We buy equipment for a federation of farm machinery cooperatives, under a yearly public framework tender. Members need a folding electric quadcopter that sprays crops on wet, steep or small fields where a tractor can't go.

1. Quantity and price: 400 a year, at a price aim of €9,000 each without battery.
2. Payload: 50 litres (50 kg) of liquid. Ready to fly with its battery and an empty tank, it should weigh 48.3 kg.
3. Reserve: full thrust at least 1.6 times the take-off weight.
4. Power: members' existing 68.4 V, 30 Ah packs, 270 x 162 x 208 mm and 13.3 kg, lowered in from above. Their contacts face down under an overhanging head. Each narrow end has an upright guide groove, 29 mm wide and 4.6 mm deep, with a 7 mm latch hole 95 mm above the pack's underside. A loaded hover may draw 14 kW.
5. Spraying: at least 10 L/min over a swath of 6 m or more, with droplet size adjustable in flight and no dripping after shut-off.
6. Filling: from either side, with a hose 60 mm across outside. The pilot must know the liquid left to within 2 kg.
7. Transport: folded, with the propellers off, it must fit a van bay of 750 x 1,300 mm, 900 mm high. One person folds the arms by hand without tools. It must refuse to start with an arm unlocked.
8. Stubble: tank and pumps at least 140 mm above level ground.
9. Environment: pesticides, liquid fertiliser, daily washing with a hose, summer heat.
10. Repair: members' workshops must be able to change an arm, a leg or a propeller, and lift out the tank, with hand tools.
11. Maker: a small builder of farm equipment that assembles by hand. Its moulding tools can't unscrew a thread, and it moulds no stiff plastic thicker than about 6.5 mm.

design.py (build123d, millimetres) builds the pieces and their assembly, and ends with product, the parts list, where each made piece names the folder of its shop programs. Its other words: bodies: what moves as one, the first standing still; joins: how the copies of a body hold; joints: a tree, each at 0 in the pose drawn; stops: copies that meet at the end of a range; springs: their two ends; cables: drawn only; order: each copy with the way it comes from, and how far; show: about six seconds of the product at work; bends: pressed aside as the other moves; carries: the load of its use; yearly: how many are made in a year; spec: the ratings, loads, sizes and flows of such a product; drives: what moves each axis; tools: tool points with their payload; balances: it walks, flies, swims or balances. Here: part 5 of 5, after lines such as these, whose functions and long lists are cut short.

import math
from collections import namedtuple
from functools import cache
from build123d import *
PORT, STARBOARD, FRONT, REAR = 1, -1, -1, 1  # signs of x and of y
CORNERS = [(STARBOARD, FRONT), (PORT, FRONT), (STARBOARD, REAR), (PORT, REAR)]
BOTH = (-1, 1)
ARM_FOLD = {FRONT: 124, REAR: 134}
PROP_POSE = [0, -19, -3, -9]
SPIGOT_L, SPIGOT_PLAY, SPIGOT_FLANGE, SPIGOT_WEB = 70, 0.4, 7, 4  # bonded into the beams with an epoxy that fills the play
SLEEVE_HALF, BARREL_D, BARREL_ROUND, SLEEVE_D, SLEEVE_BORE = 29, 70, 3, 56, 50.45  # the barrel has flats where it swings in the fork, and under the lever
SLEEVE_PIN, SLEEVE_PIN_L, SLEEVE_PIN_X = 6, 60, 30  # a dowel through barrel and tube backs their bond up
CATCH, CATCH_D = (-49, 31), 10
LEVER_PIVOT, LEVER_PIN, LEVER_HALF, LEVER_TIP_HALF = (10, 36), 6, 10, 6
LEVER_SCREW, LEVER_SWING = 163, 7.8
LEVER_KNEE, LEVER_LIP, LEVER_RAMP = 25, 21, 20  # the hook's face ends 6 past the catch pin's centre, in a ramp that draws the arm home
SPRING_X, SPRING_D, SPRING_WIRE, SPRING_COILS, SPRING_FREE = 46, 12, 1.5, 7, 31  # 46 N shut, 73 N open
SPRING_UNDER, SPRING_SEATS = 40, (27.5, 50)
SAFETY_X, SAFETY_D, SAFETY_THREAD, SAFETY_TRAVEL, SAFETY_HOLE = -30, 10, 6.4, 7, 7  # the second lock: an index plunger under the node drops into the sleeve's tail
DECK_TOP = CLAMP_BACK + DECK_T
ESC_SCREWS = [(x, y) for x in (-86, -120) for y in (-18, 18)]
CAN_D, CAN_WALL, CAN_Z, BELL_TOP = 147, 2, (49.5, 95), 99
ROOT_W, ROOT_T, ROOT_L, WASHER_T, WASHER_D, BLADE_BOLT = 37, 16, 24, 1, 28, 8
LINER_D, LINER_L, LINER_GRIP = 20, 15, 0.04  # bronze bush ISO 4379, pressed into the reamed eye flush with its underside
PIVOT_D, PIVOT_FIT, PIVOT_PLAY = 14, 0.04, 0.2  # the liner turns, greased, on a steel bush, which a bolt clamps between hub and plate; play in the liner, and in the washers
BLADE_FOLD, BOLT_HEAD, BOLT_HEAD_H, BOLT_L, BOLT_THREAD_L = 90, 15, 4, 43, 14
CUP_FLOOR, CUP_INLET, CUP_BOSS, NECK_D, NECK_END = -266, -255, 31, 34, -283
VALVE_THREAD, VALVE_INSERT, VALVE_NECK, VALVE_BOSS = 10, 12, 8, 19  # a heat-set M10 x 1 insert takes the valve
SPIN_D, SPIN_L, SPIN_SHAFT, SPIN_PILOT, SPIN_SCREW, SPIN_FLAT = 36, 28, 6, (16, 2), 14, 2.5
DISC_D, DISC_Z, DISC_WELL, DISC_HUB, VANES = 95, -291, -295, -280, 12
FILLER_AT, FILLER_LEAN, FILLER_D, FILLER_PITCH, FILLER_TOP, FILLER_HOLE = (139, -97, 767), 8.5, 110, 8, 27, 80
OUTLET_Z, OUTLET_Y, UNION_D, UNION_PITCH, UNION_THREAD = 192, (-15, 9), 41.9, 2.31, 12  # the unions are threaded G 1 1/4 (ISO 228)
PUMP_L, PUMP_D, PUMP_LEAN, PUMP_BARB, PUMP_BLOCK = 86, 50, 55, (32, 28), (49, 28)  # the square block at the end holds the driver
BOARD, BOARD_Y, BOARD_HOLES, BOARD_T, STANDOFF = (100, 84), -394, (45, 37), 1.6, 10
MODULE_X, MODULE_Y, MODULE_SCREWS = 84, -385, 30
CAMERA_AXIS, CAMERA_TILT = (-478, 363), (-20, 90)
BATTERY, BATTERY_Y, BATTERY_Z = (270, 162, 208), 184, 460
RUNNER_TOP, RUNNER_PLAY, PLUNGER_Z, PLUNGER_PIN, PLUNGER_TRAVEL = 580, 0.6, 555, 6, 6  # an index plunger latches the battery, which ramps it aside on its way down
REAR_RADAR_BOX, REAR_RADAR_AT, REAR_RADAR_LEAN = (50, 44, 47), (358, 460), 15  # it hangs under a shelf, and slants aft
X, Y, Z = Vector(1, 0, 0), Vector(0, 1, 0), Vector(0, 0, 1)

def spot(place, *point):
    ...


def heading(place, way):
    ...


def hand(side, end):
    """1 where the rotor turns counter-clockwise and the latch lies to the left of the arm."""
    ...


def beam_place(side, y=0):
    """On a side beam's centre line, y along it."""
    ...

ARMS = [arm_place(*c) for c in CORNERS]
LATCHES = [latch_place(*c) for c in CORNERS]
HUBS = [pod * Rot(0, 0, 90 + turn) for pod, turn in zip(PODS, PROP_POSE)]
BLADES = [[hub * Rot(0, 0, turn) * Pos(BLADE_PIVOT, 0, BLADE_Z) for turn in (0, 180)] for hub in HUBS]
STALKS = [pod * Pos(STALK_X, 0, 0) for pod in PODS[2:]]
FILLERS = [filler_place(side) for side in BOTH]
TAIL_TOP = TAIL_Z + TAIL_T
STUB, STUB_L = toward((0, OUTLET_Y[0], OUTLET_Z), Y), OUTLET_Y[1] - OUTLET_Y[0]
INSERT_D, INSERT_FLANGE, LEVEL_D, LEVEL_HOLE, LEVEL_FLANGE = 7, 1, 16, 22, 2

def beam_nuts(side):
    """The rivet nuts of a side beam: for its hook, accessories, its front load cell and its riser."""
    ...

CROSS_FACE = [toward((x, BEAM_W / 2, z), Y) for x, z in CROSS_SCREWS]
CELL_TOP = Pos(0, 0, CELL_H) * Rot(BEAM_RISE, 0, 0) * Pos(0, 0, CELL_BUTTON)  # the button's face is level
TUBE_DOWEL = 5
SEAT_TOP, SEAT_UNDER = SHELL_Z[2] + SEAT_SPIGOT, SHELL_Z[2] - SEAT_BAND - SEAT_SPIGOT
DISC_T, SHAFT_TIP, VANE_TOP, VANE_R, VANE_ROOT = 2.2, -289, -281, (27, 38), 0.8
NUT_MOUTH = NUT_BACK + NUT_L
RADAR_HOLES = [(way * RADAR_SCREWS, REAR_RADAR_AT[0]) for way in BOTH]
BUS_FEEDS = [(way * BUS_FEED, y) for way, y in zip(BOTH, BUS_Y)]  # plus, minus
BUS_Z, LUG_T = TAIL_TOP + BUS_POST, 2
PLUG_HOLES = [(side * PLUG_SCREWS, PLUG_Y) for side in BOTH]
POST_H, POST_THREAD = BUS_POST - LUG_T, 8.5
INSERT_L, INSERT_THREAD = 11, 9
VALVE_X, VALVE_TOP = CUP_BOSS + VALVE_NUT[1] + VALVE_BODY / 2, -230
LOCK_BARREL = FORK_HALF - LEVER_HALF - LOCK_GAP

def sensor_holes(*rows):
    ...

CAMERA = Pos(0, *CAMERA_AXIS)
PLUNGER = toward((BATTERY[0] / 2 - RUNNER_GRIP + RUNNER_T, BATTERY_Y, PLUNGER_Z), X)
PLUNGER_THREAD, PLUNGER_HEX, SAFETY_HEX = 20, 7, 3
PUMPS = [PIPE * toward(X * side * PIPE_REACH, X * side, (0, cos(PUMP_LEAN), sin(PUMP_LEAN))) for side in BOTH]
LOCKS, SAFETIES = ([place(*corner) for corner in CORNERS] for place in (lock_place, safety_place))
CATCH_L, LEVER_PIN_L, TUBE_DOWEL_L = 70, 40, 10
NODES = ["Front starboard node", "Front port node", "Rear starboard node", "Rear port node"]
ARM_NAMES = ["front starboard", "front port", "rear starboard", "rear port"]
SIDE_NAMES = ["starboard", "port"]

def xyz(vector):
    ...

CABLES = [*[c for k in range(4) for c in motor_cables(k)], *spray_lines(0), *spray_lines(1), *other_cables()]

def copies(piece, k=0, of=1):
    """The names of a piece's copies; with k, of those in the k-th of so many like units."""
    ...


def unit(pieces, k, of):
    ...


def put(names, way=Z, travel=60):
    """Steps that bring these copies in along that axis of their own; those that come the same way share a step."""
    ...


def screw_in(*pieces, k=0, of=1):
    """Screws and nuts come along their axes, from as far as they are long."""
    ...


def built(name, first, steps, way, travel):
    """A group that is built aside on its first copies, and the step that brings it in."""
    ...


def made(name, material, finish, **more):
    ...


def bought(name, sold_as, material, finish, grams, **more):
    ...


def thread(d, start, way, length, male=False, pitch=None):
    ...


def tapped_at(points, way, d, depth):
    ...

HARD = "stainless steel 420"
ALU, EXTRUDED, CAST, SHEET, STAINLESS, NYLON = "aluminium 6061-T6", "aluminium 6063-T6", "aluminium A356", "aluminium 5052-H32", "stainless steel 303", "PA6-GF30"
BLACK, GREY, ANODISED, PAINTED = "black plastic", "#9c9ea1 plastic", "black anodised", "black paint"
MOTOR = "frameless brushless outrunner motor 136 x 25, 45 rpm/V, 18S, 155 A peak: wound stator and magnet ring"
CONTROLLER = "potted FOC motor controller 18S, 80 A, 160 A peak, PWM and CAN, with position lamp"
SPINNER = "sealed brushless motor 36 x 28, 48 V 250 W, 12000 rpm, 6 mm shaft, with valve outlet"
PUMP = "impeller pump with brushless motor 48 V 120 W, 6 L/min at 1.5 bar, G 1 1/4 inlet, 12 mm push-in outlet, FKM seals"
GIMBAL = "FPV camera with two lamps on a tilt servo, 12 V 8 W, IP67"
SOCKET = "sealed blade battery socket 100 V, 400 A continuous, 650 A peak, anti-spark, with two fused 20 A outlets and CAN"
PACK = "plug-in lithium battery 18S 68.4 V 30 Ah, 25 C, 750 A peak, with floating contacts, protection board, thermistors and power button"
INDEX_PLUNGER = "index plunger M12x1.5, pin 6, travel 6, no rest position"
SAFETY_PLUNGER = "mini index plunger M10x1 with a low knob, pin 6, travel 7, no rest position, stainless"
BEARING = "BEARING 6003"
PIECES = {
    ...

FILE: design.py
    **made("Hinge pin", HARD, "stainless steel"), **made("Arm hook", "TPU", BLACK), **made("Arm rest", "TPU", BLACK),  # Shore 74 D
    **made("Leg hoop", ALU, PAINTED), **made("Cross rod", ALU, PAINTED), **made("Foot", "rubber EPDM", "black rubber"), **made("Tee half", NYLON, BLACK),
    **made("Front leg socket", CAST, PAINTED), **made("Front port leg socket", CAST, PAINTED), **made("Rear leg socket", CAST, PAINTED),
    **made("Root sleeve", CAST, PAINTED), **made("Latch lever", CAST, PAINTED), **made("Latch spring", "stainless steel 304", "stainless steel"),
    **made("Clamp saddle", EXTRUDED, ANODISED), **made("Clamp cap", EXTRUDED, ANODISED), **made("Motor deck", ALU, ANODISED),
    **made("Left pod cover", NYLON, "#2e3033 plastic"), **made("Right pod cover", NYLON, "#2e3033 plastic"),
    **made("Motor base", ALU, ANODISED), **made("Bearing spacer", ALU, "aluminium"), **made("Outer spacer", ALU, "aluminium"), **made("Bearing cover", ALU, "aluminium"),
    **made("Motor shaft", STAINLESS, "stainless steel"), **made("Rotor bell", ALU, ANODISED), **made("Rotor can", "mild steel S235", "chrome"),
    **made("Blade hub", ALU, ANODISED), **made("Hub plate", SHEET, ANODISED), **made("Blade bush", STAINLESS, "stainless steel"),
    **made("Blade bolt", HARD, "stainless steel", threads=[thread(BLADE_BOLT, (0, 0, -BOLT_L), Z, BOLT_THREAD_L, True)]),
    **made("CCW blade", "PA6-CF30", BLACK), **made("CW blade", "PA6-CF30", BLACK),
    **made("Atomizer bracket", NYLON, BLACK), **made("Stalk", ALU, ANODISED), **made("Hose guide", EXTRUDED, ANODISED), **made("Atomizer shell", NYLON, BLACK),
    **made("Motor seat", ALU, ANODISED), **made("Feed cup", NYLON, BLACK), **made("Spray disc", NYLON, BLACK), **made("Disc cover", NYLON, BLACK),
    **made("Tank", "HDPE", "white plastic"), **made("Tank stud", "HDPE", "white plastic"), **made("Pump stay", SHEET, ANODISED),
    **made("Outlet stub", "HDPE", "white plastic", threads=[thread(UNION_D, (0, 0, STUB_L), -Z, UNION_THREAD + 1, True, UNION_PITCH)]),
    **made("Filler cap", "PP", BLACK), **made("Cap gasket", "foam", "black rubber"),  # closed-cell FKM sponge
    **made("Outlet tee", "PVC", BLACK), **made("Union collar", "PVC", BLACK),
    **bought("Union nut", "PVC-U union nut G 1 1/4", "PVC", BLACK, 20, threads=[thread(UNION_D, (0, 0, 0), Z, NUT_MOUTH, pitch=UNION_PITCH)]),
    **bought("Service plug", "PVC-U hollow threaded plug G 1 1/4", "PVC", BLACK, 22, threads=[thread(UNION_D, (0, 0, 0), Z, UNION_THREAD + 1, True, UNION_PITCH)]),
    **made("Nose cover", "ASA", GREY), **made("Tail cover", "ASA", GREY), **made("Nose tray", SHEET, ANODISED), **made("Tail deck", SHEET, ANODISED),
    **made("Radar bracket", SHEET, ANODISED), **made("Battery cradle", SHEET, ANODISED), **made("Battery runner", "acetal (POM)", BLACK),
    **made("Bus bar", "copper", "tin"), **made("Hub board", "FR4", "green"), **made("Hub case", "ASA", GREY), **made("Socket gasket", "foam", "black rubber"),
    **made("Root collar", "rubber EPDM", "black rubber"),
    **bought("Hub potting", "clear polyurethane potting resin", "polyurethane resin", "clear", 70),
    **bought("Catch pin", f"hardened dowel pin {CATCH_D} m6 x {CATCH_L}, stainless, ISO 8734", HARD, "blackened steel", 42),
    "Stop screw": {"bought": "ISO4026 M5x10 patch"}, "Hinge washer": {"bought": "ISO7089 M8", "finish": "blackened steel"}, "Seat washer": {"bought": "NYLON M3"},
    "Lever pin": {"bought": f"ISO2338 {LEVER_PIN}x{LEVER_PIN_L}"}, "Sleeve pin": {"bought": f"ISO2338 {SLEEVE_PIN}x{SLEEVE_PIN_L}"}, "Tube dowel": {"bought": f"ISO2338 {TUBE_DOWEL}x{TUBE_DOWEL_L}"},
    "Union seal": {"bought": "ORING 28x2", "material": "rubber FKM"}, "Lock magnet": {"bought": "MAGNET 6x2"}, "Bearing outer ring": {"bought": BEARING}, "Bearing inner ring": {"bought": BEARING},
    **bought("Hinge bush", "flanged composite bush 10 x 12 x 7, flange 18", "steel", "bronze", 3),
    **bought("Shaft circlip", "shaft circlip DIN 471 17 x 1, groove 16.2 x 1.1", "spring steel", "blackened steel", 1, flexible=True),
    **bought("Blade liner", f"solid bronze bush {PIVOT_D} x {LINER_D} x {LINER_L}, CuSn8, ISO 4379", "phosphor bronze", "bronze", 21),
    **bought("Blade washer", "PTFE-faced steel thrust washer 14.2 x 28 x 1", "steel", "#55575a paint", 3),
    **bought("Blade spring", "disc spring DIN 2093 C, 28 x 14.2 x 0.8, 800 N, zinc flake", "spring steel", "zinc steel", 2.9, flexible=True),

    **bought("Preload washer", "wave spring washer for bearing 6202, 34.6 x 29 x 0.4, 60 N", "spring steel", "blackened steel", 0.9, flexible=True),
    **bought("Hinge shim", "shim ring 10 x 16 x 0.5, stainless, DIN 988", "stainless steel", "stainless steel", 0.5),
    **bought("Tank clip", "R-clip 3.2 mm, for 12 to 16 mm pin, DIN11024, stainless A2", "stainless spring steel 301", "stainless steel", 8.9, flexible=True),
    **bought("Safety body", SAFETY_PLUNGER, "stainless steel", "blackened steel", 5, threads=[thread(SAFETY_D, (0, 0, 0), -Z, SAFETY_THREAD, True)]), **bought("Safety knob", SAFETY_PLUNGER, "stainless steel", "black", 12),
    **bought("Shaft seal", "rotary shaft seal 6 x 16 x 7 FKM, stainless spring", "rubber FKM", "black rubber", 2),
    **bought("Arm tube", "carbon fibre tube 50 x 46, cut and drilled", "carbon fibre", "#1c1d1f plastic", 350),
    **bought("Stator", MOTOR, "electrical steel", "copper", 1050), **bought("Magnet ring", MOTOR, "neodymium", "nickel", 230),
    **bought("Motor controller", CONTROLLER, "aluminium", ANODISED, 290, threads=tapped_at([(x, y, DECK_TOP) for x, y in ESC_SCREWS], Z, 4, 9)),
    **bought("Arm lamp", CONTROLLER, "PC", "#8e9194 plastic", 12),
    **bought("Lock switch", "Hall switch M8, 5 to 24 V, IP67", "stainless steel", BLACK, 12, threads=[thread(8, (0, 0, 0), -Z, LOCK_BARREL, True)]),
    **bought("Load cell", "load cell 200 kg with a levelling M5 button, 5 V, IP67", "aluminium", ANODISED, 55, threads=[thread(5, CELL_TOP.position, heading(CELL_TOP, -Z), 9)]),
    **bought("Atomizer motor", SPINNER, "aluminium", ANODISED, 85, threads=tapped_at([(way * SPIN_SCREW, 0, SEAT_TOP) for way in BOTH], Z, 3, 9)),
    **bought("Atomizer shaft", SPINNER, "stainless steel", "stainless steel", 45, threads=tapped_at([(0, 0, SHAFT_TIP)], Z, 3, 9)),
    **bought("Spray valve", "solenoid valve 48 V 4 W, stainless, 5.5 mm bore, FKM seat, 12 mm push-in inlet, M10x1 swivel outlet with FKM O-ring", "stainless steel 316", BLACK, 70,
             threads=[thread(VALVE_THREAD, (CUP_BOSS, 0, CUP_INLET), -X, VALVE_NECK, True)]),
    **bought("Valve insert", "knurled heat-set insert M10x1 x 8, stainless", "stainless steel 316", "stainless steel", 2, threads=[thread(VALVE_THREAD, (0, 0, 0), Z, VALVE_NECK)]),
    **bought("Pump", PUMP, "PP-GF30", BLACK, 270, threads=[thread(UNION_D, (0, 0, 0), Z, 14, True, UNION_PITCH)]), **bought("Impeller", PUMP, "PPS-GF40", BLACK, 70),
    **bought("Strainer", "tube strainer 22 x 96 with end rim, 50 mesh", "stainless steel 316", "stainless steel", 10),
    **bought("Filler screen", "filler basket strainer for a 110 mm neck", "PP", "white plastic", 25), **bought("Cap vent", "push-in breather valve 10 mm", "PP", BLACK, 1),
    **bought("Tank insert", "spin-weld boss with closed-end M4 insert", "HDPE", "white plastic", 2, threads=[thread(4, (0, 0, INSERT_FLANGE), -Z, INSERT_FLANGE + INSERT_THREAD)]),
    **bought("Flow meter", "two-channel electromagnetic flow meter, 0.5 to 10 L/min, 12 V, 12 mm push-in ports", "PP", BLACK, 140),
    **bought("Spray hub", "potted spray driver 18S: two pumps, two atomizers, two valves, 15 A, CAN with its 120 ohm end", "aluminium", ANODISED, 110),
    **bought("Level switch", "float switch with a 16 mm stem", "PP", BLACK, 15), **bought("Level seal", "top-hat sealing bush for a 16 mm stem in a 22 mm hole", "rubber FKM", "black rubber", 3),
    **bought("Standoff", "hexagon standoff M3 x 10, tapped through", "brass", "nickel", 2, threads=[thread(3, (0, 0, 0), Z, STANDOFF)]),
    **bought("Flight controller", "flight controller 12 V 5 W, two supply inputs, two IMUs, barometer, two CAN buses, four PWM outputs, IP67", "aluminium", "aluminium", 160, threads=tapped_at([(0, way * MODULE_SCREWS, 0) for way in BOTH], Z, 4, 9)),
    **bought("Power module", "power module 18S to 12 V, two separately fused outputs of 8 A and 2 A, with current sensor and CAN", "aluminium", ANODISED, 170, threads=tapped_at([(0, way * MODULE_SCREWS, 0) for way in BOTH], Z, 4, 9)),
    **bought("Radio", "2.4 GHz control and video link 12 V 6 W, with aerials", "aluminium", ANODISED, 60),
    **bought("Satellite receiver", "RTK GNSS receiver with compass and aerial, 12 V 2 W", "ABS", BLACK, 55),
    **bought("Weighing box", "four-channel load cell amplifier, 12 V, CAN", "ABS", BLACK, 45),
    **bought("Terrain radar", "terrain radar 24 GHz, 12 V 4 W, CAN", "ABS", BLACK, 280, threads=tapped_at(sensor_holes(0, 1), -Z, 4, 9)),
    **bought("Front radar", "obstacle radar 77 GHz, 12 V 3 W, CAN", "ABS", "#77797c plastic", 110, threads=tapped_at(sensor_holes(3), -Z, 4, 9)),
    **bought("Rear radar", "rear obstacle radar 77 GHz, 12 V 3 W, CAN with its 120 ohm end", "ABS", BLACK, 120, threads=tapped_at([(*hole, REAR_RADAR_AT[1]) for hole in RADAR_HOLES], -Z, 4, 9)),
    **bought("Gimbal", GIMBAL, "ABS", BLACK, 80, threads=tapped_at(sensor_holes(2), -Z, 4, 9)), **bought("Camera", GIMBAL, "ABS", BLACK, 110), **bought("Camera glass", GIMBAL, "glass", "clear", 1),
    **bought("Bus insulator", "busbar insulator M6, 18 mm, 660 V", "bakelite", "red plastic", 14, threads=[thread(6, (0, 0, 0), Z, POST_THREAD), thread(6, (0, 0, POST_H), -Z, POST_THREAD)]),
    **bought("Cable lug", "tubular cable lug 10 mm2 M6", "copper", "tin", 5),
    **bought("Battery socket", SOCKET, "PA6", BLACK, 280,
             threads=tapped_at([(x, y, TAIL_TOP) for x, y in PLUG_HOLES], Z, 5, 10) + tapped_at([(x, y, BUS_Z) for x, y in BUS_FEEDS], -Z, 6, 12)),
    **bought("Socket blade", SOCKET, "copper", "brass", 7),
    "Nose nut": {"bought": "CLINCH M4"}, "Shelf nut": {"bought": "CLINCH M4"}, "Tail nut": {"bought": "CLINCH M5"},
    **bought("Rivet nut", "blind rivet nut M5, reduced head, sheet 0.5-3, steel", "zinc steel", "zinc steel", 1.6, threads=[thread(5, (0, 0, -7), -Z, 5.5)]),
    **bought("Plunger body", INDEX_PLUNGER, "zinc steel", "zinc steel", 16, threads=[thread(12, (0, 0, -1), -Z, PLUNGER_THREAD - 1, True)]), **bought("Plunger knob", INDEX_PLUNGER, "steel", "black", 16),
    **bought("Tray grommet", "rubber grommet for a 12 mm hole, 12 x 8, 3 mm panel", "rubber", "black rubber", 1, flexible=True),
    **bought("Tail grommet", "rubber grommet for a 20 mm hole, 20 x 15, 3 mm panel", "rubber", "black rubber", 2, flexible=True),
    **bought("Snap bush", "nylon cable snap bush for a 24 mm hole, 9 mm grip", "PA6", BLACK, 1, flexible=True),
    **bought("Battery", PACK, "ABS", "#2b2c2e plastic", 13268), **bought("Battery contact", PACK, "phosphor bronze", "brass", 4, flexible=True)}

BLADE_COPIES = [copies(kind, k, 2) for kind, k in (("CCW blade", 0), ("CW blade", 0), ("CW blade", 1), ("CCW blade", 1))]
ARM_PIECES = ["Root sleeve", "Stop screw", "Hinge bush", "Lever pin", "Latch spring", "Arm tube", "Sleeve pin", "Tube dowel", "Clamp saddle", "Clamp cap", "Clamp bolt",
              "Motor deck", "Base screw", "Motor base", "Bearing outer ring", "Outer spacer", "Preload washer", "Bearing cover", "Stator", "Stator screw", "Motor controller", "Arm lamp", "Controller screw",
              "Left pod cover", "Right pod cover", "Pod screw", "Pod bolt", "Pod nut"]
ROTOR_PIECES = ["Motor shaft", "Shaft circlip", "Bearing inner ring", "Bearing spacer", "Rotor bell", "Rotor can", "Magnet ring",
                "Blade hub", "Hub plate", "Hub screw", "Blade bolt", "Blade nut", "Blade bush", "Blade spring", "Blade washer"]
ATOMIZER_PIECES = ["Atomizer bracket", "Bracket screw", "Stalk", "Stalk screw", "Hose guide", "Atomizer shell", "Shell screw", "Motor seat", "Seat screw", "Seat washer", "Atomizer motor", "Shaft seal", "Feed cup", "Valve insert", "Spray valve"]
BLADE_SPLAY = {FRONT: 18, REAR: 45}  # folded blades stand out so far from their arm, to pass the tank
ROTOR_RPM, DISC_RPM, PUMP_RPM = 2400, 12000, 9000  # top speeds; 6 L/min of liquid slow a disc to about 6000 rpm


def hinge(name, on, place, way=Z, **more):
    return {"name": name, "type": "hinge", "on": on, "moves": name, "at": xyz(place.position), "axis": xyz(heading(place, way)), **more}


def stowed(k):
    """What is set before an arm folds: its latch open, its safety plunger pulled, and its blades swung back along it."""
    (side, end), name = CORNERS[k], ARM_NAMES[k]
    return {f"{name} latch": LEVER_SWING, f"{name} safety": SAFETY_TRAVEL,
            f"{name} blade 1": BLADE_FOLD, f"{name} blade 2": -BLADE_FOLD, f"{name} rotor": -BLADE_SPLAY[end] - hand(side, end) * PROP_POSE[k]}


bodies, joints, stops, springs, drives, joins = {"frame": []}, [], [], [], [], []
for k, ((side, end), name) in enumerate(zip(CORNERS, ARM_NAMES)):
    arm, latch, safety, rotor, n = f"{name} arm", f"{name} latch", f"{name} safety", f"{name} rotor", k + 1
    bodies |= {arm: unit(ARM_PIECES, k, 4) + (unit(ATOMIZER_PIECES, k - 2, 2) if end == REAR else []), latch: unit(["Latch lever", "Lever stop", "Lock magnet"], k, 4),
               safety: [f"Safety knob-{n}"], rotor: unit(ROTOR_PIECES, k, 4)}
    first = {**stowed(k - 2), f"{ARM_NAMES[k - 2]} arm": ARM_FOLD[FRONT]} if end == REAR else {}
    joints += [hinge(arm, "frame", ARMS[k], Z * -hand(side, end), range=[0, ARM_FOLD[end]], after=first | stowed(k), holds_by=[f"Latch lever-{n}", f"Catch pin-{n}"]),
               hinge(latch, arm, LATCHES[k] * Pos(*LEVER_PIVOT, 0), -Z, range=[0, LEVER_SWING]), {**hinge(safety, "frame", SAFETIES[k]), "type": "slide", "range": [0, SAFETY_TRAVEL]},
               hinge(rotor, arm, HUBS[k] * Pos(0, 0, BELL_TOP), Z * hand(side, end))]
    stops += [{"joint": arm, "at": 0, "between": [f"Stop screw-{2 * n}", f"Catch pin-{n}"]},
              {"joint": arm, "at": ARM_FOLD[end], "between": [f"Arm tube-{n}", f"Arm {'rest' if end == FRONT else 'hook'}-{k % 2 + 1}"]},
              {"joint": latch, "at": 0, "between": [f"Latch lever-{n}", f"Catch pin-{n}"]}, {"joint": latch, "at": LEVER_SWING, "between": [f"Lever stop-{n}", f"Arm tube-{n}"]}]
    springs += [{"copy": f"Latch spring-{n}", "from": [arm, xyz(spot(LATCHES[k], SPRING_X, SPRING_SEATS[0], 0))], "to": [latch, xyz(spot(LATCHES[k], SPRING_X, SPRING_SEATS[1], 0))]}]
    drives += [{"joint": rotor, "by": [f"Stator-{n}", f"Magnet ring-{n}"], "rated": 16, "peak": 33, "speed": 6 * ROTOR_RPM}]
    for j, (blade, liner) in enumerate(zip(BLADE_COPIES[k], copies("Blade liner", k, 4))):
        fold = f"{name} blade {j + 1}"
        bodies[fold] = [blade, liner]
        joins += [[liner, blade, "press"]]
        joints += [hinge(fold, rotor, BLADES[k][j], range=[-BLADE_FOLD, BLADE_FOLD], holds_by=[copies("Blade washer", k, 4)[3 - j], blade])]
        stops += [{"joint": fold, "at": way * BLADE_FOLD, "between": [blade, f"Blade hub-{n}"]} for way in BOTH]
    joins += [[f"Catch pin-{n}", f"{NODES[k]}-1", "press"], *[[fitted, f"Root sleeve-{n}", "press"] for fitted in unit(["Lever pin", "Sleeve pin", "Hinge bush"], k, 4)],
              [f"Lock magnet-{n}", f"Latch lever-{n}", "glue"], [f"Arm tube-{n}", f"Root sleeve-{n}", "glue"], [f"Tube dowel-{n}", f"Clamp saddle-{n}", "press"],
              [f"{NODES[k]}-1", f"Side beam-{k % 2 + 1}", "glue"], [f"{NODES[k]}-1", f"Cross beam-{k // 2 + 1}", "glue"],
              [f"Bearing outer ring-{2 * n}", f"Motor base-{n}", "press"], *[[ring, f"Motor shaft-{n}", "press"] for ring in unit(["Bearing inner ring", "Rotor bell"], k, 4)],
              [f"Shaft circlip-{n}", f"Motor shaft-{n}", "snap"], [f"Rotor can-{n}", f"Rotor bell-{n}", "press"], [f"Magnet ring-{n}", f"Rotor can-{n}", "glue"]]
for k, name in enumerate(SIDE_NAMES):
    disc, pump, cap, n = f"{name} disc", f"{name} pump", f"{name} cap", k + 1
    bodies |= {disc: unit(["Atomizer shaft", "Spray disc", "Disc cover", "Disc screw"], k, 2), pump: [f"Impeller-{n}"], cap: unit(["Filler cap", "Cap gasket", "Cap vent"], k, 2)}
    joints += [hinge(disc, f"rear {name} arm", STALKS[k] * Pos(0, 0, DISC_Z), -Z), hinge(pump, "frame", PUMPS[k] * Pos(0, 0, PUMP_L / 2)),
               {**hinge(cap, "frame", FILLERS[k]), "type": "screw", "pitch": FILLER_PITCH, "range": [0, 360 * FILLER_TOP // FILLER_PITCH], "comes_out": True}]
    drives += [{"joint": disc, "by": [f"Atomizer motor-{n}", f"Atomizer shaft-{n}"], "rated": 0.15, "peak": 0.3, "speed": 6 * DISC_RPM},
               {"joint": pump, "by": [f"Pump-{n}", f"Impeller-{n}"], "rated": 0.1, "peak": 0.2, "speed": 6 * PUMP_RPM}]
    joins += [[f"Shaft seal-{n}", f"Motor seat-{n}", "press"], [f"Valve insert-{n}", f"Feed cup-{n}", "press"], [f"Disc cover-{n}", f"Spray disc-{n}", "weld"], [f"Cap gasket-{n}", f"Filler cap-{n}", "press"], [f"Cap vent-{n}", f"Filler cap-{n}", "snap"],
              *[[foot, f"Leg hoop-{n}", "press"] for foot in copies("Foot", k, 2)]]
bodies |= {"camera": unit(["Camera", "Camera glass"], 0, 1), "battery": unit(["Battery", "Battery contact"], 0, 1), "battery latch": ["Plunger knob-1"]}
joints += [hinge("camera", "frame", CAMERA, X, range=list(CAMERA_TILT)),
           {**hinge("battery latch", "frame", PLUNGER), "type": "slide", "range": [0, PLUNGER_TRAVEL]},
           {**hinge("battery", "frame", Pos(0, BATTERY_Y, BATTERY_Z)), "type": "slide", "range": [0, RUNNER_TOP - BATTERY_Z + 10], "comes_out": True,
            "after": {"battery latch": PLUNGER_TRAVEL}, "holds_by": ["Plunger knob-1", "Battery-1"]}]
stops += [{"joint": "battery", "at": 0, "between": ["Battery-1", "Battery cradle-1"]}]
drives += [{"joint": "camera", "by": ["Gimbal-1", "Camera-1"], "rated": 0.3, "peak": 0.6, "speed": 120}]
# The tank lifts out once the battery is out, its two clips are pulled, and its two hoses and three leads are unplugged. Its stub, studs and inserts are spin-welded, and a disc's cover is welded by ultrasound.
# Rivet nuts are set with a puller ("crimp"), and the valves' inserts are melted in ("press")
joins += [*[["Tank-1", bar, "rests"] for bar in copies("Weighing bar")], *[[insert, "Tank-1", "weld"] for insert in copies("Tank insert")], ["Level seal-1", "Tank-1", "snap"], ["Level switch-1", "Level seal-1", "press"],
          *[[pipe, "Tank-1", "weld"] for pipe in unit(["Outlet stub", "Tank stud"], 0, 1)], *[[screen, "Tank-1", "rests"] for screen in copies("Filler screen")],
          *[[collar, "Outlet tee-1", "glue"] for collar in copies("Union collar")], ["Strainer-1", "Service plug-1", "glue"],
          *[[clip, stud, "snap"] for clip, stud in zip(copies("Tank clip"), copies("Tank stud"))], ["Hub potting-1", "Hub case-1", "glue"],
          *[[nut, beam, "crimp"] for nut, beam in zip(copies("Rivet nut"), sorted(len(CROSS_FACE) * copies("Cross beam") + len(beam_nuts(PORT)) * copies("Side beam")))],
          *[[nut, "Nose tray-1", "press"] for nut in unit(["Nose nut", "Shelf nut"], 0, 1)], *[[nut, "Tail deck-1", "press"] for nut in copies("Tail nut")],
          *[[collar, "Nose cover-1", "snap"] for collar in copies("Root collar")], ["Tray grommet-1", "Nose tray-1", "snap"], ["Tail grommet-1", "Tail deck-1", "snap"], *[[f"Snap bush-{k + 1}", f"{NODES[k + 2]}-1", "snap"] for k in (0, 1)]]


def frame_steps():
    rise = heading(beam_place(PORT), -Y)
    clear = SPIGOT_L + 10
    front = put(["Front starboard node-1"], -X, clear) + put(["Front port node-1"], X, clear)
    steps = [{"put": ["Cross beam-2"]}, *put(["Rear starboard node-1"], -X, clear), *put(["Rear port node-1"], X, clear), *put("Side beam", -Y, clear), *built("front member", ["Cross beam-1"], front, rise, clear),
             *screw_in("Beam screw"), *put("Rivet nut", Z, 15), *screw_in("Accessory screw"), *put("Catch pin", Z, 80), *put("Lock switch", Z, 30)]
    for k, (side, socket) in enumerate(zip(SIDE_NAMES, ("Front leg socket", "Front port leg socket"))):
        sockets, ends = [f"{socket}-1", f"Rear leg socket-{k + 1}"], [k + 1, k + 3]
        legs = [{"put": copies("Foot", k, 2), "along": f"Leg hoop-{k + 1}"}, *put(sockets), *put([f"Leg bolt-{n}" for n in ends], Z, 46), *put([f"Leg nut-{n}" for n in ends], Z, 12)]
        steps += built(f"{side} leg", [f"Leg hoop-{k + 1}"], legs, -Z, 40)
    return [*steps, *screw_in("Socket screw"), *put(copies("Tee half", 0, 2), Z, 20), *put("Cross rod", Z, 30), *put(copies("Tee half", 1, 2), Z, 20), *screw_in("Skid bolt", "Rod bolt", "Tee nut"),
            *put("Arm hook", X, 30), *put("Arm rest", Z, 30), *put("Cell riser", Z, 30), *put("Load cell", Z, 30), *put("Battery cradle", -Z, 100), *put("Battery runner", -X, 30),
            *screw_in("Hook screw", "Rest screw", "Cell screw", "Riser screw", "Runner screw"), *put("Weighing bar", Z, 20), *screw_in("Bar screw")]


def atomizer_steps(k):
    def one(piece, *way):
        return put(copies(piece, k, 2), *way)

    n = k + 1
    stalk, shell = copies("Stalk screw", k, 2), copies("Shell screw", k, 2)
    steps = [{"put": [f"Atomizer motor-{n}", f"Atomizer shaft-{n}"], "from": [0, 0, 1], "travel": 70}, *one("Seat washer", Z, 10), *screw_in("Seat screw", k=k, of=2), *one("Shaft seal", Z, 30),
             *one("Atomizer shell"), *built(f"feed cup {n}", [f"Feed cup-{n}"], one("Valve insert", Z, 10), -Z, 60), *put(shell, Z, 9), *one("Spray valve", X, 10),
             *built(f"spray disc {n}", [f"Spray disc-{n}"], one("Disc cover", Z, 15), -Z, 20), *screw_in("Disc screw", k=k, of=2),
             *one("Stalk", Z, 30), *one("Hose guide", Z, 120), *one("Atomizer bracket", Z, 40), *put(stalk, Z, 9)]
    return built(f"atomizer {n}", [f"Motor seat-{n}"], steps, -Z, 40) + one("Bracket screw", Z, 50)


def arm_steps(k):
    def one(piece, *way):
        return put(copies(piece, k, 4), *way)

    def screws(*pieces):
        return screw_in(*pieces, k=k, of=4)

    n, out = k + 1, heading(ARMS[k], X)
    lower, upper = ({"put": list(rings), "from": [0, 0, -1], "travel": 60} for rings in zip(copies("Bearing outer ring", k, 4), copies("Bearing inner ring", k, 4)))
    rotor = built(f"rotor {n}", [f"Rotor bell-{n}"], one("Motor shaft", Z, 70) + one("Rotor can", -Z, 20) + one("Magnet ring", -Z, 50), Z, 70)
    # A tube through the open bore backs the upper inner ring while the shaft is pressed in; the lower bearing is then pressed on by its inner ring, and slides into the base
    below = [*one("Bearing spacer", -Z), *one("Outer spacer", -Z), lower, *one("Shaft circlip", -Z, 10), *one("Preload washer", -Z, 10), *one("Bearing cover", -Z, 10)]
    motor = built(f"motor {n}", [f"Motor base-{n}"], [upper, *one("Stator"), *screws("Stator screw"), *rotor, *below], Z, 20)
    drive = built(f"drive {n}", [f"Motor deck-{n}"], [*motor, {"put": [f"Motor controller-{n}", f"Arm lamp-{n}"], "from": xyz(-out), "travel": 70}, *screws("Base screw", "Controller screw")], Z, 20)
    root = built(f"root {n}", [f"Root sleeve-{n}"], one("Hinge bush", Z, 10) + one("Stop screw", Z, 11), -out, 80)
    lever = built(f"lever {n}", [f"Latch lever-{n}"], one("Lock magnet", -Z, 5), heading(LATCHES[k], Y), 35)
    arm = [*root, *one("Sleeve pin", Z, BARREL_D), *one("Clamp saddle", Z, 30), *one("Tube dowel", Z, 12), *drive, *one("Clamp cap", -Z, 30), *screws("Clamp bolt"),
           *(atomizer_steps(k - 2) if k >= 2 else []), *one("Left pod cover", Y, 90), *one("Right pod cover", -Y, 90), *screws("Pod screw", "Pod bolt", "Pod nut"),
           *one("Latch spring", Z, 20), *lever, *one("Lever pin", Z, 45), *screws("Lever stop")]
    hook = heading(LATCHES[k], (CATCH[1] - LEVER_PIVOT[1], LEVER_PIVOT[0] - CATCH[0], 0)).normalized()  # along the face of the lever's hook
    return [{"group": f"arm {n}", "steps": [{"put": [f"Arm tube-{n}"]}, *arm]}, {"put": [f"@arm {n}"], "path": [xyz(hook * (CATCH[1] + CATCH_D / 2 - LEVER_LIP + 2)), xyz(out * 100)]},
            *one("Hinge shim", X, 45), *one("Hinge pin", Z, 95), *one("Hinge washer", Z, 15), *screws("Hinge nut"), *put(unit(["Safety body", "Safety knob"], k, 4), Z, 20)]


def nose_steps():
    sensors = [{"put": unit(["Gimbal", "Camera", "Camera glass"], 0, 1), "from": [0, 0, -1], "travel": 30}, *put("Front radar", -Y, 30), *put("Terrain radar", -Z, 30), *screw_in("Sensor screw")]
    hub = [*put("Hub board", Z, 20), *put("Standoff", -Z, 15), *screw_in("Board screw"), {"put": ["Hub potting-1"], "in_place": "poured"}]
    inside = [*put(unit(["Nose nut", "Shelf nut"], 0, 1), Z, 5), *put("Tray grommet", Z, 10), *sensors, *built("hub", ["Hub case-1"], hub, Z, 20), *screw_in("Standoff screw"),
              *put(unit(["Flight controller", "Power module", "Radio", "Satellite receiver", "Weighing box"], 0, 1), Z, 30), *screw_in("Module screw", "Shelf screw")]
    return [*built("nose", ["Nose tray-1"], inside, -Y, 60), *screw_in("Tray screw"), *built("nose cover", ["Nose cover-1"], put("Root collar", Z, 10), -Y, 260), *screw_in("Nose screw", "Nose ear screw")]


def tail_steps():
    bus = [*put("Tail nut", Z, 5), *put("Tail grommet", Z, 10), *put(unit(["Battery socket", "Socket blade"], 0, 1), Z, 30), *put("Bus insulator", Z, 30), *screw_in("Battery socket screw", "Insulator screw"), *put(copies("Cable lug", 0, 2), -Z, 20),
           *put("Bus bar", Z, 20), *put(copies("Cable lug", 1, 2), Z, 20), *screw_in("Terminal screw")]
    return [*built("rear radar", ["Radar bracket-1"], put("Rear radar", -Z, 20) + screw_in("Radar screw"), Y, 30), *screw_in("Radar bracket screw"),
            *built("bus", ["Tail deck-1"], bus, Z, 40), *put("Snap bush", Z, 15), *put("Socket gasket", Z, 35), *put("Tail cover", Z, 100), *screw_in("Deck screw", "Tail screw")]


def tank_steps():
    pumps = [{"put": [f"Pump-{k + 1}", f"Impeller-{k + 1}"], "from": xyz(heading(PUMPS[k], Z)), "travel": 20} for k in (0, 1)]
    tee = [*put("Union nut", Z, 20), *put("Union collar", Z, 25), *put("Union seal", Z, 20)]
    tank = [*put(unit(["Outlet stub", "Tank insert", "Tank stud"], 0, 1), Z, 15), *put("Level seal", Z, 10), *put("Level switch", Z, 50),
            *put(unit(["Flow meter", "Spray hub", "Pump stay"], 0, 1), Z, 20), *screw_in("Tank screw", "Blanking screw", "Stay screw"),
            *built("outlet", ["Outlet tee-1"], tee, Y, 20), *pumps, *built("service plug", ["Service plug-1"], put("Strainer", -Z, 10), Y, 100), *put("Filler screen")]
    steps = built("tank", ["Tank-1"], tank, Z, 480) + put("Tank clip", -X, 34)
    for k, filler in enumerate(FILLERS):
        cap, on = built(f"cap {k + 1}", [f"Filler cap-{k + 1}"], put([f"Cap gasket-{k + 1}"], -Z, 35) + put([f"Cap vent-{k + 1}"], Z, 10), heading(filler, Z), 35)
        steps += [cap, on | {"lead": FILLER_PITCH, "at": xyz(filler.position)}]
    return steps


def propeller_steps(k):
    """A propeller is built and balanced on the bench."""
    def one(piece, *way):
        return put(copies(piece, k, 4), *way)

    lower, upper = (copies("Blade washer", 2 * k + j, 8) for j in (0, 1))
    blades = [step for j, blade in enumerate(BLADE_COPIES[k]) for step in built(f"blade {2 * k + j + 1}", [blade], put(copies("Blade liner", 2 * k + j, 8), -Z, 20), Z, 30)]
    stack = [*one("Blade bush", Z, 30), *put(lower, Z, 30), *blades, *put(upper, Z, 10), *one("Blade spring", Z, 10), *one("Hub plate", Z, 10),
             *one("Blade bolt", Z, BOLT_L + 1), *screw_in("Blade nut", k=k, of=4)]
    return built(f"propeller {k + 1}", [f"Blade hub-{k + 1}"], stack, Z, 20) + screw_in("Hub screw", k=k, of=4)


def all_round(part, value):
    return {f"{name} {part}": value for name in ARM_NAMES}


def spraying(turns):
    return {**all_round("rotor", 360 * turns), **{f"{name} {part}": 1440 * turns for name in SIDE_NAMES for part in ("disc", "pump")}}


STOWED = {joint: value for k in range(4) for joint, value in stowed(k).items()}

product = {
    "name": "50 litre folding spraying quadcopter",
    "yearly": 400,
    "balances": True,
    "pieces": PIECES,
    "bodies": bodies,
    "joins": joins,
    "joints": joints,
    "stops": stops,
    "springs": springs,
    "bends": [*zip(copies("Battery contact"), copies("Socket blade"))],  # the jaws of the arm hooks and rests give by their soft material
    "drives": drives,
    "tools": [{"on": "Tank-1", "at": [0, -90, 520], "payload_kg": 50}],
    # Rails. 68.4 V, 200 A in a loaded hover, 480 A at full thrust and 565 A at the drives' peak: battery (750 A), blade socket (650 A), two bus bars, and a plugged 10 mm2 pair to each motor controller.
    # 68.4 V, 2 x 20 A fused: from the socket's outlets to the power module and to the spray hub on the tank. 3.3 V: made on the hub board.
    # 12 V, 3 A: power module to hub board, where each outlet has a resettable fuse. 12 V, 0.5 A: the power module's second output, straight to the flight controller, which the hub board backs up.
    # Each rotor: three phase leads from its controller, which reads the windings (no encoder, no brake); the lamp is part of the controller.
    # Each controller has one lead from the hub board, with a PWM throttle of its own and the motors' CAN, which backs the throttles up. That bus runs out and back in each lead, in one line with 120 ohm at both ends.
    # Spray hub, 48 V: one lead to each pump, one to each atomizer with its valve, one to the flow meter, one to the level switch.
    # Hub board, 12 V and the sensors' CAN, which ends in 120 ohm at the rear radar and at the spray hub: flight controller, radio, satellite receiver, three radars, and the weighing box, which feeds four load cells.
    # The camera, with its servo and lamps, has 12 V from the hub board and a video pair through it to the radio.
    # Stop: there is no button. The handset stops the drives, an open lock switch (four leads to the hub board) blocks arming, and the battery's own button or pulling it cuts every rail.
    # A lock switch sees the magnet in the lever's hook, which lies over it only when the arm is home and the hook is down.
    "cables": CABLES,
    "order": [*frame_steps(), *[step for k in range(4) for step in arm_steps(k)], *nose_steps(), *tail_steps(), *tank_steps(), *[step for k in range(4) for step in propeller_steps(k)],
              *put(unit(["Battery", "Battery contact"], 0, 1), Z, 240),
              {"put": ["Plunger body-1", "Plunger knob-1"], "from": xyz(X), "travel": 30}],
    "show": [{"move": STOWED, "seconds": 0.8},
             {"move": {f"{name} arm": ARM_FOLD[FRONT] for name in ARM_NAMES[:2]}, "seconds": 0.8}, {"move": {f"{name} arm": ARM_FOLD[REAR] for name in ARM_NAMES[2:]}, "seconds": 0.8},
             {"move": {f"{name} arm": 0 for name in ARM_NAMES[2:]}, "seconds": 0.8}, {"move": {f"{name} arm": 0 for name in ARM_NAMES[:2]}, "seconds": 0.8},
             {"move": dict.fromkeys(STOWED, 0), "seconds": 0.8},
             {"move": {**spraying(4), "camera": 60}, "seconds": 3, "steady": True}],
    "carries": [{"on": copies("Weighing bar"), "newtons": 540}],  # the full tank
    "spec": {"grams": 35000 + 13300,
             "size": [None, None, 815],
             "loads": [{"on": f"Motor deck-{n}", "newtons": 470, "way": [0, 0, 1]} for n in (1, 4)],  # a rotor's peak thrust, on a front and a rear arm
             "volts": 68.4, "watts": 14000,
             "flows": [{"of": "water", "bar": 0.06, "in": [0, OUTLET_Y[0] - 15, OUTLET_Z], "out": xyz(spot(pump, PUMP_BARB[0] - 2, 0, PUMP_BARB[1])), "bore": 3} for pump in PUMPS]
             + [{"of": "water", "bar": 0, "in": xyz(spot(stalk, VALVE_X, 0, VALVE_TOP - 3)), "out": xyz(spot(stalk, NECK_D / 2 - 5, 0, NECK_END + 2)), "bore": 3} for stalk in STALKS]},
}
